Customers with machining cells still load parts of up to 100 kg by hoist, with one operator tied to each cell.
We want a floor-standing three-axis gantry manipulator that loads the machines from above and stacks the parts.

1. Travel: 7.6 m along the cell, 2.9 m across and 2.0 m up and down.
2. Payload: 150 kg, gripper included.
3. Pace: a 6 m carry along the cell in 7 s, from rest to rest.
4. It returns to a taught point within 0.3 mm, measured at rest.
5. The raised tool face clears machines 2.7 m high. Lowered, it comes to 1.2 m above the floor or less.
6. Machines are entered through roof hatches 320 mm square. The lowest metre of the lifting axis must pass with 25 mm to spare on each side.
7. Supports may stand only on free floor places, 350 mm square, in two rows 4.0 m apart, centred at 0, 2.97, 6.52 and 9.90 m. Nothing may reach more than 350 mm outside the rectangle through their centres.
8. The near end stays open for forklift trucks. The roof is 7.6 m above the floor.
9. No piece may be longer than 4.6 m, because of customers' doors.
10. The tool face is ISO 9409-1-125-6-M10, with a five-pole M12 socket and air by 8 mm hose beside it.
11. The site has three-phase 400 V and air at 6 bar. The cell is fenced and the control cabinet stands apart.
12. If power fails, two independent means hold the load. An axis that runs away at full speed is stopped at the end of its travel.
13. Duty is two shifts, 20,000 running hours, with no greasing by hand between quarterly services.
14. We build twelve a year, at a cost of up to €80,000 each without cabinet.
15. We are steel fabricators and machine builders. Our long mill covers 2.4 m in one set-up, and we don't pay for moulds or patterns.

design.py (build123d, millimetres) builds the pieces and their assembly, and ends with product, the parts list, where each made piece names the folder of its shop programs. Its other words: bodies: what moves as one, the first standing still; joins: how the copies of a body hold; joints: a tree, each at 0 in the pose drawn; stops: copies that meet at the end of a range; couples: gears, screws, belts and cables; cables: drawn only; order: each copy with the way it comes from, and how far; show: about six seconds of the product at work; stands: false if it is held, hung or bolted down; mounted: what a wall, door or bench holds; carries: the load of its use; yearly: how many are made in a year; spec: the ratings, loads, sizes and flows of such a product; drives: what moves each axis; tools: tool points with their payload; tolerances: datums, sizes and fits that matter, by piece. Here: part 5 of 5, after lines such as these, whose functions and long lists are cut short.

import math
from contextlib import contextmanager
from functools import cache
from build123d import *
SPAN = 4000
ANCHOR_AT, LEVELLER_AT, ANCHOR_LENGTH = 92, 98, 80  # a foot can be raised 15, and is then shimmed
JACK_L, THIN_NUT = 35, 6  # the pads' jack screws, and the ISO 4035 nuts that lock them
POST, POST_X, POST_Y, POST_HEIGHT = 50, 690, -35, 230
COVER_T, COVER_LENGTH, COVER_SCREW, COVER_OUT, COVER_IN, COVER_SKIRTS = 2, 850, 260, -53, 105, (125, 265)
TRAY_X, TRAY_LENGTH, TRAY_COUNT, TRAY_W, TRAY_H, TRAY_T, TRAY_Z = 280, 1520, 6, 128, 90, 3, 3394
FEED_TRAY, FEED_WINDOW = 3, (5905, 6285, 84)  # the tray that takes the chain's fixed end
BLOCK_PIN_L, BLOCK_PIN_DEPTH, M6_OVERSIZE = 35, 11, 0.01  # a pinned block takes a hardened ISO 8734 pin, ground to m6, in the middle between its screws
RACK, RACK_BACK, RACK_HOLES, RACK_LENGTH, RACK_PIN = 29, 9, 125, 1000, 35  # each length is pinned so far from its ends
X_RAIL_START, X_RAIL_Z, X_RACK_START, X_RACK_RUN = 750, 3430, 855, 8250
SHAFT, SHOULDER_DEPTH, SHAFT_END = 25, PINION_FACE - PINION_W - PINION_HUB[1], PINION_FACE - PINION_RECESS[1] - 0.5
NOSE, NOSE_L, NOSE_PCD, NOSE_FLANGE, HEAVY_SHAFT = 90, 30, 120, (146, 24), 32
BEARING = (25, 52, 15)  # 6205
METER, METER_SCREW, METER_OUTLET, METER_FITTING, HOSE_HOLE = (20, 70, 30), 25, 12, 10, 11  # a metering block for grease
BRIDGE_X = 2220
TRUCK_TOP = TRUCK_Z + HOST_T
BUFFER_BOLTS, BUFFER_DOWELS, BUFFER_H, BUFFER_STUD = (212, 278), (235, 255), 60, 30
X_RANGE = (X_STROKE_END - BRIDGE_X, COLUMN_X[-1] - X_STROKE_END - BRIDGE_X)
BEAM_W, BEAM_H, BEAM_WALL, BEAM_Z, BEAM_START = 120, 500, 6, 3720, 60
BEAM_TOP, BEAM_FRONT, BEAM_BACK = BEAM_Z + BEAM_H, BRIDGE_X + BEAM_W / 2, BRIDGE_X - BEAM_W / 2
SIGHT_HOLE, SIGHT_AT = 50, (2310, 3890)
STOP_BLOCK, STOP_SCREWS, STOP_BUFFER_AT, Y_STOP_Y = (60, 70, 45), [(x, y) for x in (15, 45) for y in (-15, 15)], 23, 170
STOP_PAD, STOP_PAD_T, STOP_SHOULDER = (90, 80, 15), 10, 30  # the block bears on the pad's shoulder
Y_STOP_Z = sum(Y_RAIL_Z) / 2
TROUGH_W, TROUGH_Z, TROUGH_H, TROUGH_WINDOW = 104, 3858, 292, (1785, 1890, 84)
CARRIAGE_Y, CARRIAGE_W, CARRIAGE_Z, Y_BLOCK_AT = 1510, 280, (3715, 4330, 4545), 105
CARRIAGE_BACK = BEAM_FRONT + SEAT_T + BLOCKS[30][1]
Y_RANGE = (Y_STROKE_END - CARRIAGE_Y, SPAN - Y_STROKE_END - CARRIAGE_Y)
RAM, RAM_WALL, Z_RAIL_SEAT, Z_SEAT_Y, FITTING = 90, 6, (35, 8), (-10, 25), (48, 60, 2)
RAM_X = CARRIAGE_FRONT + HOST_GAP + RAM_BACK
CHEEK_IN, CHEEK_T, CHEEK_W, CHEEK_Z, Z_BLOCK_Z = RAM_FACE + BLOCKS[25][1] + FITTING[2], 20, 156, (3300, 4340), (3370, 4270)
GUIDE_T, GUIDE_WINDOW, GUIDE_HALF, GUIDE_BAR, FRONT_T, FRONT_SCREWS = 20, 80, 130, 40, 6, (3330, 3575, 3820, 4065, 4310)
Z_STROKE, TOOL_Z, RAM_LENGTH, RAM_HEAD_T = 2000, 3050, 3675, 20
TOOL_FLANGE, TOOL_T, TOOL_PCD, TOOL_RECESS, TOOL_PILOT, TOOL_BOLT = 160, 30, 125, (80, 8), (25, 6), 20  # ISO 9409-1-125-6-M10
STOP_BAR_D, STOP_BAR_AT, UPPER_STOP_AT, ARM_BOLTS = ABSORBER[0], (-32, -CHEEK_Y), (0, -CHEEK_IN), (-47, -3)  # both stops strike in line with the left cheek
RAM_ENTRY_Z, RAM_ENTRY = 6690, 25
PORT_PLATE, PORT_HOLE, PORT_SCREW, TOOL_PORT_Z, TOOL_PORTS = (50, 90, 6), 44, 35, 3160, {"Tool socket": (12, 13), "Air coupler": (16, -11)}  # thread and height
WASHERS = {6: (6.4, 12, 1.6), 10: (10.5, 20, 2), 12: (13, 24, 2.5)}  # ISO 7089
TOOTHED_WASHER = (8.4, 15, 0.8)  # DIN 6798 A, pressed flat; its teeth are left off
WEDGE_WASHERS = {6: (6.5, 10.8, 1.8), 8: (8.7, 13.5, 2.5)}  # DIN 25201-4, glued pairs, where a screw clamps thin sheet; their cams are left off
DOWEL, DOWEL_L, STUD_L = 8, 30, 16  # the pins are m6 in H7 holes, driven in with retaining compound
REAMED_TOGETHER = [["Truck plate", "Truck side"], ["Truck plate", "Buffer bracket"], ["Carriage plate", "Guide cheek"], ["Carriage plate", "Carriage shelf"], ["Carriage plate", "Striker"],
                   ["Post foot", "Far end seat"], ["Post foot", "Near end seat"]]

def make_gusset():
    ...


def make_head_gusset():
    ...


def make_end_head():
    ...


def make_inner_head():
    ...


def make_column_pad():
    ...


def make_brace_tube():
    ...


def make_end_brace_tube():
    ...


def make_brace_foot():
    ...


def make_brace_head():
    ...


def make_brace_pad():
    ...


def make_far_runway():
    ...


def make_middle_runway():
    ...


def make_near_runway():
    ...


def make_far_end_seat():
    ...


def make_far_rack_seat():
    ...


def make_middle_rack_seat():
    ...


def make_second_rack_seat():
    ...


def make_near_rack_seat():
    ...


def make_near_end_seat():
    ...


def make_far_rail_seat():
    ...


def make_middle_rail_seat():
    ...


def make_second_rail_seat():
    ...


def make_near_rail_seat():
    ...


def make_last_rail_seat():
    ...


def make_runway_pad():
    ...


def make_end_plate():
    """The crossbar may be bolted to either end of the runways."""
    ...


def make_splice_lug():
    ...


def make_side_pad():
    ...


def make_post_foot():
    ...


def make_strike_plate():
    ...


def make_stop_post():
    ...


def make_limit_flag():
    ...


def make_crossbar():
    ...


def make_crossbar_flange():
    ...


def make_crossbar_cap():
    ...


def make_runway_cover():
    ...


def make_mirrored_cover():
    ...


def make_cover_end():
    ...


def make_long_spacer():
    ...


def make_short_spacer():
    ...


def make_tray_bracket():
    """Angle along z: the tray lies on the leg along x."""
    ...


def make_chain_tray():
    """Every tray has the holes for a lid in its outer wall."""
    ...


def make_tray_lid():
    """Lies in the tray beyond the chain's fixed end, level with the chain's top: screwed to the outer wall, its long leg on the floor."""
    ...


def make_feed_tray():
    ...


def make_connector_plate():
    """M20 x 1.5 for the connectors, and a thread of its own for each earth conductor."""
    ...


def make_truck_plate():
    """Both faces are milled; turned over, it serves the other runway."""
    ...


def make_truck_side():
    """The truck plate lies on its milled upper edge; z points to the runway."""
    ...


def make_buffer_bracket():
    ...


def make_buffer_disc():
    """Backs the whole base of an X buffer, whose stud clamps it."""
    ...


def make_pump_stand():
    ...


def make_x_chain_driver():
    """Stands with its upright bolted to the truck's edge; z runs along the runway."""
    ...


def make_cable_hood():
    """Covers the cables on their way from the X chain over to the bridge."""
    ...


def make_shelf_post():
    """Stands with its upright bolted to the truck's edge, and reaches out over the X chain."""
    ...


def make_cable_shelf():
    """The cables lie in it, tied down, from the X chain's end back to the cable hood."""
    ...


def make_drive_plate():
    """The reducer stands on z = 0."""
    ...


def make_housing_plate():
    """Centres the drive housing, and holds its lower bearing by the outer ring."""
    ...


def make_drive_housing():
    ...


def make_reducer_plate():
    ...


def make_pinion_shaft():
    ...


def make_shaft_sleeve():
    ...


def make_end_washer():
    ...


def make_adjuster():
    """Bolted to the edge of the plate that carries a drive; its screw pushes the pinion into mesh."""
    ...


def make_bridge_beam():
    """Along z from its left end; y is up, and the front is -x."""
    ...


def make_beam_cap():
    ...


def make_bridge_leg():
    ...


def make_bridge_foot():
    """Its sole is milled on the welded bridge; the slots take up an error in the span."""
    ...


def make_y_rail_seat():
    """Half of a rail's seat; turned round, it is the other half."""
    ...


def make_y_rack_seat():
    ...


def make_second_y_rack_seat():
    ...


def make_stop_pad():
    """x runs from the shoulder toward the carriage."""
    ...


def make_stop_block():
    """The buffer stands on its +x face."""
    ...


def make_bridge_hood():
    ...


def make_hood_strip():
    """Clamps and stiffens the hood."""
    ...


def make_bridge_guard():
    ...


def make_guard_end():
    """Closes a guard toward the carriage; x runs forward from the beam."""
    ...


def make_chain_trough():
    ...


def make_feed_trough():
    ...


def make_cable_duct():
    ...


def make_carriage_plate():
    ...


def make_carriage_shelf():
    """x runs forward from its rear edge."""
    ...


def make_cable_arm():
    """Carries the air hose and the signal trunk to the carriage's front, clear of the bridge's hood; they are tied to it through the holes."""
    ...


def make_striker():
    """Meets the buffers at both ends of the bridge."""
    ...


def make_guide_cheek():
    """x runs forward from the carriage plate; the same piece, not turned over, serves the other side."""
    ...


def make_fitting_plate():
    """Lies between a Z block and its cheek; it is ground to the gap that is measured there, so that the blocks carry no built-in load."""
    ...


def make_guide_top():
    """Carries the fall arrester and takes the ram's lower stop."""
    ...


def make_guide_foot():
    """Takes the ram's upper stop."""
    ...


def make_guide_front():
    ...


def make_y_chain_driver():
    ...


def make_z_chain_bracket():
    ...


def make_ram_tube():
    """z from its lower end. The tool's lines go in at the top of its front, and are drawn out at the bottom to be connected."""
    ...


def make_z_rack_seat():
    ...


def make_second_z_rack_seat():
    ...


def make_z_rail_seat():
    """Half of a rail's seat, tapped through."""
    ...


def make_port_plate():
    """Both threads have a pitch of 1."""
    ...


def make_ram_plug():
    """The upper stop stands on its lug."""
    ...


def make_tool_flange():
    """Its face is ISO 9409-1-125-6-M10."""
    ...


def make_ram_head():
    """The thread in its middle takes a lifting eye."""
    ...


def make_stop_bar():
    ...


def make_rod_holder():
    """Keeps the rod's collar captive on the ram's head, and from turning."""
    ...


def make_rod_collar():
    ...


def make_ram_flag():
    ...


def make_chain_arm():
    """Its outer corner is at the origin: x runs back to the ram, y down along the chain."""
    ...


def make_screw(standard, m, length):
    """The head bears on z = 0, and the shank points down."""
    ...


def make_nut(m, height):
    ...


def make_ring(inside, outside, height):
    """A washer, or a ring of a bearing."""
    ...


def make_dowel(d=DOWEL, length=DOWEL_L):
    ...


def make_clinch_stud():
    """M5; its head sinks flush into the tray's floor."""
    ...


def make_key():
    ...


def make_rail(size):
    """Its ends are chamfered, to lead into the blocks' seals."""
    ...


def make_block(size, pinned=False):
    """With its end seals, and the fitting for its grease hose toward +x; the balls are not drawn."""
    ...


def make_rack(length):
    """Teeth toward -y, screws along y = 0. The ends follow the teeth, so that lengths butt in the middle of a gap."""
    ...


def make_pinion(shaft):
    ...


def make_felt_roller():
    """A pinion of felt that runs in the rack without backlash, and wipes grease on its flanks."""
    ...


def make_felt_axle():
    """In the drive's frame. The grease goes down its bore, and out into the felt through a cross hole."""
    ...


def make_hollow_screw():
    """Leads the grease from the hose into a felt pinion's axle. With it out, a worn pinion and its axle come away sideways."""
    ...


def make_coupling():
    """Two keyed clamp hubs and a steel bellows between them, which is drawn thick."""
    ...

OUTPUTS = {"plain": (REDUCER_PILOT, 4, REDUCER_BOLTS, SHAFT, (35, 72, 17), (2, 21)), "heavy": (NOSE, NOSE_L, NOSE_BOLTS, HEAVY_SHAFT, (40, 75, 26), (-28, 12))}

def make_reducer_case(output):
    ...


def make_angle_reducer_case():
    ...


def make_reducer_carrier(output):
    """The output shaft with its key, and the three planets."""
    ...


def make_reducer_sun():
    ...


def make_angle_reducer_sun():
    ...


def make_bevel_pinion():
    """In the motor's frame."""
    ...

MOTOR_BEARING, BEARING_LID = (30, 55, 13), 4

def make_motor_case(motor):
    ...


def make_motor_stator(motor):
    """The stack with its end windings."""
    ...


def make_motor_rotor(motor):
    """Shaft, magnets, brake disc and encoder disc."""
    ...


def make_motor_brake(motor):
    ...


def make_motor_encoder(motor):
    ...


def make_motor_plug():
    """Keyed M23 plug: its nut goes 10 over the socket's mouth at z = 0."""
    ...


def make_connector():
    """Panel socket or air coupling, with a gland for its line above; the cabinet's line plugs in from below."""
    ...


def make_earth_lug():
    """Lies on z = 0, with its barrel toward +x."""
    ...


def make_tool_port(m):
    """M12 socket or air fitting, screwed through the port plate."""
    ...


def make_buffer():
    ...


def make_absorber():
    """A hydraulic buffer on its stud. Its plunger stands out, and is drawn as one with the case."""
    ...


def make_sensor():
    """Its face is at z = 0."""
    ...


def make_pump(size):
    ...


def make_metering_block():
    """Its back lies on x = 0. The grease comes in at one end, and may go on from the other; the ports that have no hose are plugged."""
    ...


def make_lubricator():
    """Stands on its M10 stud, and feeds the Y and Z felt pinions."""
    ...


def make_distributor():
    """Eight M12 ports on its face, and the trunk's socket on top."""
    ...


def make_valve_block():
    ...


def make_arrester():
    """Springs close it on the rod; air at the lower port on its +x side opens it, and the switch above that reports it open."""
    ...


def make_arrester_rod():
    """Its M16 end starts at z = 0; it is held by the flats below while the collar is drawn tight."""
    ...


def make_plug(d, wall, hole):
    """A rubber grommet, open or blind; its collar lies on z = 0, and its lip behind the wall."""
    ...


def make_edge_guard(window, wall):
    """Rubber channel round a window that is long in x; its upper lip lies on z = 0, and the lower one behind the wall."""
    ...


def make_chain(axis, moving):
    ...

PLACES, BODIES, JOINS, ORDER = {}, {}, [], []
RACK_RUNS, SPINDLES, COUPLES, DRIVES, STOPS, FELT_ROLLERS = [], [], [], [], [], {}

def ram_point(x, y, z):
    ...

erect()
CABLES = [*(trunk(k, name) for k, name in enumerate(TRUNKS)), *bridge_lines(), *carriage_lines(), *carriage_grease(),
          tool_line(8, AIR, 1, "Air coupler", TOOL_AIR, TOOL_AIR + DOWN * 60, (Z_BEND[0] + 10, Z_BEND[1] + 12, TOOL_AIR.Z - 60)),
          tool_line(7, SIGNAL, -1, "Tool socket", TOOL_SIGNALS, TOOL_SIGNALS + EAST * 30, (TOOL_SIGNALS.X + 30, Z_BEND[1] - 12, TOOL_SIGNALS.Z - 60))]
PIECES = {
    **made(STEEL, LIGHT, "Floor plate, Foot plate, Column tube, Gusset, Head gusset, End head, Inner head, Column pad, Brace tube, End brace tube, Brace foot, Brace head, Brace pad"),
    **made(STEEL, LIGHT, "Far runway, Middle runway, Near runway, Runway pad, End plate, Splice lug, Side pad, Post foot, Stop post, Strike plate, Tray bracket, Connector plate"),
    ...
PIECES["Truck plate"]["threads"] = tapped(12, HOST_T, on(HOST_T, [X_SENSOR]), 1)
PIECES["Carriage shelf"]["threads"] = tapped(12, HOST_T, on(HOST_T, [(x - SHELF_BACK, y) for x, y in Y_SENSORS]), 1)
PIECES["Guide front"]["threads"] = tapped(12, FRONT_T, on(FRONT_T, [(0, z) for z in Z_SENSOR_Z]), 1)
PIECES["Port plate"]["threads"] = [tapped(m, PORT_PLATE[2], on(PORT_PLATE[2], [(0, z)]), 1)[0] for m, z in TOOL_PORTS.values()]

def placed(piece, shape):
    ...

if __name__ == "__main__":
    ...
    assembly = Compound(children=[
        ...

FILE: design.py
        *placed("End head", make_end_head()),  # End head
        *placed("Gusset", make_gusset()),  # Gusset
        *placed("Column pad", make_column_pad()),  # Column pad
        *placed("Inner head", make_inner_head()),  # Inner head
        *placed("Head gusset", make_head_gusset()),  # Head gusset
        *placed("Far runway", make_far_runway()),  # Far runway
        *placed("Far end seat", make_far_end_seat()),  # Far end seat
        *placed("Far rack seat", make_far_rack_seat()),  # Far rack seat
        *placed("Far rail seat", make_far_rail_seat()),  # Far rail seat
        *placed("Runway pad", make_runway_pad()),  # Runway pad
        *placed("Brace pad", make_brace_pad()),  # Brace pad
        *placed("End plate", make_end_plate()),  # End plate
        *placed("Splice lug", make_splice_lug()),  # Splice lug
        *placed("Side pad", make_side_pad()),  # Side pad
        *placed("Tray bracket", make_tray_bracket()),  # Tray bracket
        *placed("Middle runway", make_middle_runway()),  # Middle runway
        *placed("Middle rack seat", make_middle_rack_seat()),  # Middle rack seat
        *placed("Second rack seat", make_second_rack_seat()),  # Second rack seat
        *placed("Middle rail seat", make_middle_rail_seat()),  # Middle rail seat
        *placed("Second rail seat", make_second_rail_seat()),  # Second rail seat
        *placed("Connector plate", make_connector_plate()),  # Connector plate
        *placed("Near runway", make_near_runway()),  # Near runway
        *placed("Near rack seat", make_near_rack_seat()),  # Near rack seat
        *placed("Near end seat", make_near_end_seat()),  # Near end seat
        *placed("Near rail seat", make_near_rail_seat()),  # Near rail seat
        *placed("Last rail seat", make_last_rail_seat()),  # Last rail seat
        *placed("End brace tube", make_end_brace_tube()),  # End brace tube
        *placed("Brace foot", make_brace_foot()),  # Brace foot
        *placed("Brace head", make_brace_head()),  # Brace head
        *placed("Brace tube", make_brace_tube()),  # Brace tube
        *placed("Limit flag", make_limit_flag()),  # Limit flag
        *placed("Crossbar", make_crossbar()),  # Crossbar
        *placed("Crossbar flange", make_crossbar_flange()),  # Crossbar flange
        *placed("Crossbar cap", make_crossbar_cap()),  # Crossbar cap
        *placed("Truck side", make_truck_side()),  # Truck side
        *placed("Truck plate", make_truck_plate()),  # Truck plate
        *placed("Buffer bracket", make_buffer_bracket()),  # Buffer bracket
        *placed("Buffer disc", make_buffer_disc()),  # Buffer disc
        *placed("Bridge beam", make_bridge_beam()),  # Bridge beam
        *placed("Y rail seat", make_y_rail_seat()),  # Y rail seat
        *placed("Y rack seat", make_y_rack_seat()),  # Y rack seat
        *placed("Second Y rack seat", make_second_y_rack_seat()),  # Second Y rack seat
        *placed("Beam cap", make_beam_cap()),  # Beam cap
        *placed("Bridge leg", make_bridge_leg()),  # Bridge leg
        *placed("Bridge foot", make_bridge_foot()),  # Bridge foot
        *placed("Stop pad", make_stop_pad()),  # Stop pad
        *placed("Carriage plate", make_carriage_plate()),  # Carriage plate
        *placed("Striker", make_striker()),  # Striker
        *placed("Carriage shelf", make_carriage_shelf()),  # Carriage shelf
        *placed("Cable arm", make_cable_arm()),  # Cable arm
        *placed("Guide cheek", make_guide_cheek()),  # Guide cheek
        *placed("Fitting plate", make_fitting_plate()),  # Fitting plate
        *placed("Guide top", make_guide_top()),  # Guide top
        *placed("Guide foot", make_guide_foot()),  # Guide foot
        *placed("Guide front", make_guide_front()),  # Guide front
        *placed("Stop block", make_stop_block()),  # Stop block
        *placed("Post foot", make_post_foot()),  # Post foot
        *placed("Stop post", make_stop_post()),  # Stop post
        *placed("Strike plate", make_strike_plate()),  # Strike plate
        *placed("Long spacer", make_long_spacer()),  # Long spacer
        *placed("Runway cover", make_runway_cover()),  # Runway cover
        *placed("Cover end", make_cover_end()),  # Cover end
        *placed("Mirrored cover", make_mirrored_cover()),  # Mirrored cover
        *placed("Ram tube", make_ram_tube()),  # Ram tube
        *placed("Ram plug", make_ram_plug()),  # Ram plug

        *placed("Ram head", make_ram_head()),  # Ram head
        *placed("Z rack seat", make_z_rack_seat()),  # Z rack seat
        *placed("Second Z rack seat", make_second_z_rack_seat()),  # Second Z rack seat
        *placed("Z rail seat", make_z_rail_seat()),  # Z rail seat
        *placed("Port plate", make_port_plate()),  # Port plate
        *placed("Ram flag", make_ram_flag()),  # Ram flag
        *placed("Stop bar", make_stop_bar()),  # Stop bar
        *placed("Tool flange", make_tool_flange()),  # Tool flange
        *placed("Rod holder", make_rod_holder()),  # Rod holder
        *placed("Rod collar", make_rod_collar()),  # Rod collar
        *placed("Chain arm", make_chain_arm()),  # Chain arm
        *placed("Drive plate", make_drive_plate()),  # Drive plate
        *placed("End washer", make_end_washer()),  # End washer
        *placed("Adjuster", make_adjuster()),  # Adjuster
        *placed("Drive housing", make_drive_housing()),  # Drive housing
        *placed("Pinion shaft", make_pinion_shaft()),  # Pinion shaft
        *placed("Housing plate", make_housing_plate()),  # Housing plate
        *placed("Shaft sleeve", make_shaft_sleeve()),  # Shaft sleeve
        *placed("Reducer plate", make_reducer_plate()),  # Reducer plate
        *placed("Chain tray", make_chain_tray()),  # Chain tray
        *placed("Feed tray", make_feed_tray()),  # Feed tray
        *placed("Tray lid", make_tray_lid()),  # Tray lid
        *placed("X chain driver", make_x_chain_driver()),  # X chain driver
        *placed("Cable shelf", make_cable_shelf()),  # Cable shelf
        *placed("Shelf post", make_shelf_post()),  # Shelf post
        *placed("Cable hood", make_cable_hood()),  # Cable hood
        *placed("Feed trough", make_feed_trough()),  # Feed trough
        *placed("Y chain driver", make_y_chain_driver()),  # Y chain driver
        *placed("Chain trough", make_chain_trough()),  # Chain trough
        *placed("Cable duct", make_cable_duct()),  # Cable duct
        *placed("Z chain bracket", make_z_chain_bracket()),  # Z chain bracket
        *placed("Pump stand", make_pump_stand()),  # Pump stand
        *placed("Short spacer", make_short_spacer()),  # Short spacer
        *placed("Bridge guard", make_bridge_guard()),  # Bridge guard
        *placed("Guard end", make_guard_end()),  # Guard end
        *placed("Bridge hood", make_bridge_hood()),  # Bridge hood
        *placed("Hood strip", make_hood_strip()),  # Hood strip
        *placed("Anchor", make_screw("ROD", 20, ANCHOR_LENGTH)),  # Anchor
        *placed("Nut M20", make_nut(20, 18)),  # Nut M20
        *placed("Nut M16", make_nut(16, 14.8)),  # Nut M16
        *placed("Lock nut M12", make_nut(12, THIN_NUT)),  # Lock nut M12
        *placed("X rail", make_rail(35)),  # X rail
        *placed("Rack", make_rack(RACK_LENGTH)),  # Rack
        *placed("End rack", make_rack(RACK_LENGTH // 4)),  # End rack
        *placed("X block", make_block(35)),  # X block
        *placed("Dowel", make_dowel()),  # Dowel
        *placed("Felt roller", make_felt_roller()),  # Felt roller
        *placed("Felt axle", make_felt_axle()),  # Felt axle
        *placed("Hollow screw", make_hollow_screw()),  # Hollow screw
        *placed("Metering block", make_metering_block()),  # Metering block
        *placed("Rack lubricator", make_lubricator()),  # Rack lubricator
        *placed("X buffer", make_buffer()),  # X buffer
        *placed("Limit switch", make_sensor()),  # Limit switch
        *placed("Switch nut", make_nut(12, THIN_NUT)),  # Switch nut
        *placed("Sight plug", make_plug(SIGHT_HOLE, BEAM_WALL, 0)),  # Sight plug
        *placed("Y rail", make_rail(30)),  # Y rail
        *placed("Short rack", make_rack(RACK_LENGTH // 2)),  # Short rack
        *placed("Y block", make_block(30, pinned=True)),  # Y block
        *placed("Block pin", make_dowel(DOWEL + M6_OVERSIZE, BLOCK_PIN_L)),  # Block pin
        *placed("Z block", make_block(25)),  # Z block
        *placed("Washer M6", make_ring(*WASHERS[6])),  # Washer M6
        *placed("Fall arrester", make_arrester()),  # Fall arrester
        *placed("Small pump", make_pump("small")),  # Small pump
        *placed("Distributor", make_distributor()),  # Distributor
        *placed("Valve block", make_valve_block()),  # Valve block
        *placed("Small buffer", make_absorber()),  # Small buffer
        *placed("Washer M12", make_ring(*WASHERS[12])),  # Washer M12
        *placed("Z rail", make_rail(25)),  # Z rail
        *placed("Grommet", make_plug(RAM_ENTRY, RAM_WALL, RAM_ENTRY - 6)),  # Grommet
        *placed("Hose grommet", make_plug(HOSE_HOLE, FRONT_T, HOSE_HOLE - 5)),  # Hose grommet
        *placed("Tool socket", make_tool_port(TOOL_PORTS["Tool socket"][0])),  # Tool socket
        *placed("Air coupler", make_tool_port(TOOL_PORTS["Air coupler"][0])),  # Air coupler
        *placed("Arrester rod", make_arrester_rod()),  # Arrester rod
        *placed("Angle reducer case", make_angle_reducer_case()),  # Angle reducer case
        *placed("Angle reducer bearing", make_ring(*OUTPUTS["heavy"][4])),  # Angle reducer bearing
        *placed("Angle reducer carrier", make_reducer_carrier("heavy")),  # Angle reducer carrier
        *placed("Angle reducer sun", make_angle_reducer_sun()),  # Angle reducer sun
        *placed("Bevel pinion", make_bevel_pinion()),  # Bevel pinion
        *placed("Pinion", make_pinion(SHAFT)),  # Pinion
        *placed("Heavy pinion", make_pinion(HEAVY_SHAFT)),  # Heavy pinion
        *placed("Lift motor case", make_motor_case("5 kW")),  # Lift motor case
        *placed("Lift motor stator", make_motor_stator("5 kW")),  # Lift motor stator
        *placed("Lift motor brake", make_motor_brake("5 kW")),  # Lift motor brake
        *placed("Lift motor encoder", make_motor_encoder("5 kW")),  # Lift motor encoder
        *placed("Lift motor bearing", make_ring(*MOTOR_BEARING)),  # Lift motor bearing
        *placed("Lift motor rotor", make_motor_rotor("5 kW")),  # Lift motor rotor
        *placed("Washer M10", make_ring(*WASHERS[10])),  # Washer M10
        *placed("Nut M8", make_nut(8, 6.8)),  # Nut M8
        *placed("Power plug", make_motor_plug()),  # Power plug
        *placed("Encoder plug", make_motor_plug()),  # Encoder plug
        *placed("Reducer case", make_reducer_case("plain")),  # Reducer case
        *placed("Reducer bearing", make_ring(*OUTPUTS["plain"][4])),  # Reducer bearing
        *placed("Reducer carrier", make_reducer_carrier("plain")),  # Reducer carrier
        *placed("Reducer sun", make_reducer_sun()),  # Reducer sun
        *placed("Y reducer case", make_reducer_case("heavy")),  # Y reducer case
        *placed("Y reducer bearing", make_ring(*OUTPUTS["heavy"][4])),  # Y reducer bearing
        *placed("Y reducer carrier", make_reducer_carrier("heavy")),  # Y reducer carrier
        *placed("Y reducer sun", make_reducer_sun()),  # Y reducer sun
        *placed("Motor case", make_motor_case("1.5 kW")),  # Motor case
        *placed("Motor stator", make_motor_stator("1.5 kW")),  # Motor stator
        *placed("Motor brake", make_motor_brake("1.5 kW")),  # Motor brake
        *placed("Motor encoder", make_motor_encoder("1.5 kW")),  # Motor encoder
        *placed("Motor bearing", make_ring(*MOTOR_BEARING)),  # Motor bearing
        *placed("Motor rotor", make_motor_rotor("1.5 kW")),  # Motor rotor
        *placed("Bearing inner ring", make_ring(BEARING[0], 33.6, BEARING[2])),  # Bearing inner ring
        *placed("Bearing outer ring", make_ring(34.2, *BEARING[1:])),  # Bearing outer ring
        *placed("Key", make_key()),  # Key
        *placed("Coupling", make_coupling()),  # Coupling
        *placed("Clinch stud", make_clinch_stud()),  # Clinch stud
        *placed("Nut M5", make_nut(5, 4.7)),  # Nut M5
        *placed("Tray edge guard", make_edge_guard(FEED_WINDOW, TRAY_T)),  # Tray edge guard
        *placed("Air connector", make_connector()),  # Air connector
        *placed("Power connector", make_connector()),  # Power connector
        *placed("Signal connector", make_connector()),  # Signal connector
        *placed("Earth lug", make_earth_lug()),  # Earth lug
        *placed("Toothed washer", make_ring(*TOOTHED_WASHER)),  # Toothed washer
        *placed("Lock washer M6", make_ring(*WEDGE_WASHERS[6])),  # Lock washer M6
        *placed("Lock washer M8", make_ring(*WEDGE_WASHERS[8])),  # Lock washer M8
        *placed("X chain run", make_chain("X", False)),  # X chain run
        *placed("X chain loop", make_chain("X", True)),  # X chain loop
        *placed("Trough edge guard", make_edge_guard(TROUGH_WINDOW, COVER_T)),  # Trough edge guard
        *placed("Y chain run", make_chain("Y", False)),  # Y chain run
        *placed("Y chain loop", make_chain("Y", True)),  # Y chain loop
        *placed("Z chain run", make_chain("Z", False)),  # Z chain run
        *placed("Z chain loop", make_chain("Z", True)),  # Z chain loop
        *placed("Grease pump", make_pump("large")),  # Grease pump
        *placed("Button screw M6x8", make_screw("ISO7380", 6, 8)),  # Button screw M6x8
        *placed("Button screw M6x10", make_screw("ISO7380", 6, 10)),  # Button screw M6x10
        *placed("Button screw M6x12", make_screw("ISO7380", 6, 12)),  # Button screw M6x12
        *placed("Button screw M6x16", make_screw("ISO7380", 6, 16)),  # Button screw M6x16
        *placed("Button screw M8x20", make_screw("ISO7380", 8, 20)),  # Button screw M8x20
        *placed("Button screw M8x25", make_screw("ISO7380", 8, 25)),  # Button screw M8x25
        *placed("Button screw M8x50", make_screw("ISO7380", 8, 50)),  # Button screw M8x50
        *placed("Button screw M8x55", make_screw("ISO7380", 8, 55)),  # Button screw M8x55
        *placed("Cap screw M6x16", make_screw("ISO4762", 6, 16)),  # Cap screw M6x16
        *placed("Cap screw M6x20", make_screw("ISO4762", 6, 20)),  # Cap screw M6x20
        *placed("Cap screw M6x25", make_screw("ISO4762", 6, 25)),  # Cap screw M6x25
        *placed("Cap screw M6x30", make_screw("ISO4762", 6, 30)),  # Cap screw M6x30
        *placed("Cap screw M8x25", make_screw("ISO4762", 8, 25)),  # Cap screw M8x25
        *placed("Cap screw M8x30", make_screw("ISO4762", 8, 30)),  # Cap screw M8x30
        *placed("Cap screw M8x35", make_screw("ISO4762", 8, 35)),  # Cap screw M8x35
        *placed("Cap screw M8x45", make_screw("ISO4762", 8, 45)),  # Cap screw M8x45
        *placed("Cap screw M8x50", make_screw("ISO4762", 8, 50)),  # Cap screw M8x50
        *placed("Cap screw M8x120", make_screw("ISO4762", 8, 120)),  # Cap screw M8x120
        *placed("Cap screw M10x25", make_screw("ISO4762", 10, 25)),  # Cap screw M10x25
        *placed("Cap screw M10x40", make_screw("ISO4762", 10, 40)),  # Cap screw M10x40
        *placed("Cap screw M10x45", make_screw("ISO4762", 10, 45)),  # Cap screw M10x45
        *placed("Cap screw M12x40", make_screw("ISO4762", 12, 40)),  # Cap screw M12x40
        *placed("Cap screw M12x45", make_screw("ISO4762", 12, 45)),  # Cap screw M12x45
        *placed("Flat screw M5x12", make_screw("ISO10642", 5, 12)),  # Flat screw M5x12
        *placed("Flat screw M8x20", make_screw("ISO10642", 8, 20)),  # Flat screw M8x20
        *placed("Flat screw M8x40", make_screw("ISO10642", 8, 40)),  # Flat screw M8x40
        *placed("Hex bolt M8x12", make_screw("ISO4017", 8, 12)),  # Hex bolt M8x12
        *placed("Hex bolt M8x16", make_screw("ISO4017", 8, 16)),  # Hex bolt M8x16
        *placed("Hex bolt M12x25", make_screw("ISO4017", 12, 25)),  # Hex bolt M12x25
        *placed("Hex bolt M12x35", make_screw("ISO4017", 12, 35)),  # Hex bolt M12x35
        *placed("Hex bolt M16x40", make_screw("ISO4017", 16, 40)),  # Hex bolt M16x40
        *placed("Hex bolt M16x140", make_screw("ISO4017", 16, 140)),  # Hex bolt M16x140
        *placed("Set screw M8x30", make_screw("ISO4026", 8, 30)),  # Set screw M8x30
    ])
TOOL_POINT, PAYLOAD = list(ram_point(0, 0, TOOL_Z)), 150

product = {
    "name": "Three-axis gantry manipulator",
    "yearly": 12,
    "pieces": PIECES,
    "bodies": BODIES,
    "joins": JOINS,
    "tolerances": {"together": REAMED_TOGETHER},
    # The ranges end where the buffers touch. The racks lie open; the robot works inside the cell's fence, which is left out with the cabinet.
    "joints": [
        {"name": "X", "type": "slide", "on": "frame", "moves": "bridge", "at": [BRIDGE_X, SPAN / 2, X_RAIL_Z], "axis": [1, 0, 0], "range": list(X_RANGE)},
        {"name": "Y", "type": "slide", "on": "bridge", "moves": "carriage", "at": [CARRIAGE_BACK, CARRIAGE_Y, Y_STOP_Z], "axis": [0, 1, 0], "range": list(Y_RANGE)},
        {"name": "Z", "type": "slide", "on": "carriage", "moves": "ram", "at": [RAM_X, CARRIAGE_Y, sum(Z_BLOCK_Z) / 2], "axis": [0, 0, 1], "range": [-Z_STROKE, 0]},
        *SPINDLES,
    ],
    "stops": STOPS,
    "couples": COUPLES,
    # Fully down, ram and bridge give 1 mm for 45 N along X and ring at 2.5 Hz with the payload: every ramp is rounded over one such swing, so that it arrives at rest.
    # The loaded ram weighs 3000 N: the motor's brake holds twice that, and the fall arrester 3.3 times.
    "drives": DRIVES,
    "tools": [{"on": "Tool flange-1", "at": TOOL_POINT, "payload_kg": PAYLOAD}],
    # The cabinet stands apart; its lines plug into the eleven connectors under the tray, and its earth conductor goes to the middle lug there.
    # Rails: 3 x 400 V, fused 25 A, from the isolator through two contactors to the four servo drives, which share a braking resistor of 4 kW;
    #   24 V, 10 A from the cabinet's supply for brakes, pumps, valves and switches, each trunk fused 4 A; 5 V, 0.3 A from each drive for its encoder; air at 6 bar.
    # X left, X right and Y motor: a drive of 5 A, 15 A peak each; "power" cable 4 G 1.5 with a pair for the brake (24 V, 0.8 A, from the drive's brake output).
    # Z motor: a drive of 12 A, limited to 20 A; cable 4 G 2.5 with a pair for the brake (24 V, 1.1 A, from a safe brake output).
    # Encoders and the windings' thermistors: each on its own drive's input, by its "encoder" cable of five shielded pairs. Each drive has its own breaker.
    #   The encoders are safety rated, and each drive watches its own speed and position by them (SLS, SLP, SS1).
    # X switches, by both their outputs on the safety controller, and the large pumps (0.8 A each) on PLC outputs: by "bridge signals" (3 x 0.75 + 16 x 0.34)
    #   and the bridge's distributor, whose ports each have two signal cores.
    # Y and Z switches likewise, the arrester's switch, small pump, valves and the tool's socket: by "carriage signals" (the same cable) and the carriage's distributor.
    # Earth: each motor by its cable's core; bridge and carriage each by 6 mm2 from a screw of its own. The ram carries only 24 V.
    # The stop buttons on cabinet and fence, or more than 250 mm/s with a switch tripped, trip the safety controller's two channels: the drives brake,
    #   their torque and the contactors go off, the brakes close, and the valve vents the fall arrester. Z moves only when the arrester reports open.
    # Cable ties, and the M12 plugs at the distributors, pumps and valves, are not drawn
    "cables": CABLES,
    "order": ORDER,
    "show": [
        {"move": {"Z": -1500}, "seconds": 2},
        {"move": {"Z": -1000}, "seconds": 1.2},
        {"move": {"X": 2000, "Y": 900}, "seconds": 2.4},
        {"move": {"Z": -1500}, "seconds": 1.2},
    ],
    "carries": [{"on": ["Tool flange-1"], "newtons": round(PAYLOAD * 9.81)}],
    "stands": False,
    "mounted": [f"{piece}-{k + 1}" for piece in ("Floor plate", "Anchor") for k in range(len(PLACES[piece]))],
    "spec": {"grams": 3900000, "volts": 400, "watts": 9500, "mates": [["Tool flange-1", f"PCD {TOOL_PCD}"]],
             "loads": [{"on": "Stop post-1", "newtons": 30000, "way": [-1, 0, 0], "at": [POST_X + POST / 2, POST_Y, TRUCK_TOP + BUFFER_H]},
                       {"on": "Stop block-1", "newtons": 20000, "way": [0, -1, 0], "at": [BEAM_FRONT + STOP_PAD_T + STOP_BUFFER_AT, Y_STOP_Y + STOP_BLOCK[0], Y_STOP_Z]},
                       {"on": "Guide top-1", "newtons": 20000, "way": [0, 0, -1], "at": list(ram_point(*STOP_BAR_AT, CHEEK_Z[1] + GUIDE_T))},
                       {"on": "Guide foot-1", "newtons": 20000, "way": [0, 0, 1], "at": list(ram_point(*UPPER_STOP_AT, CHEEK_Z[0] - GUIDE_T))}]},
}
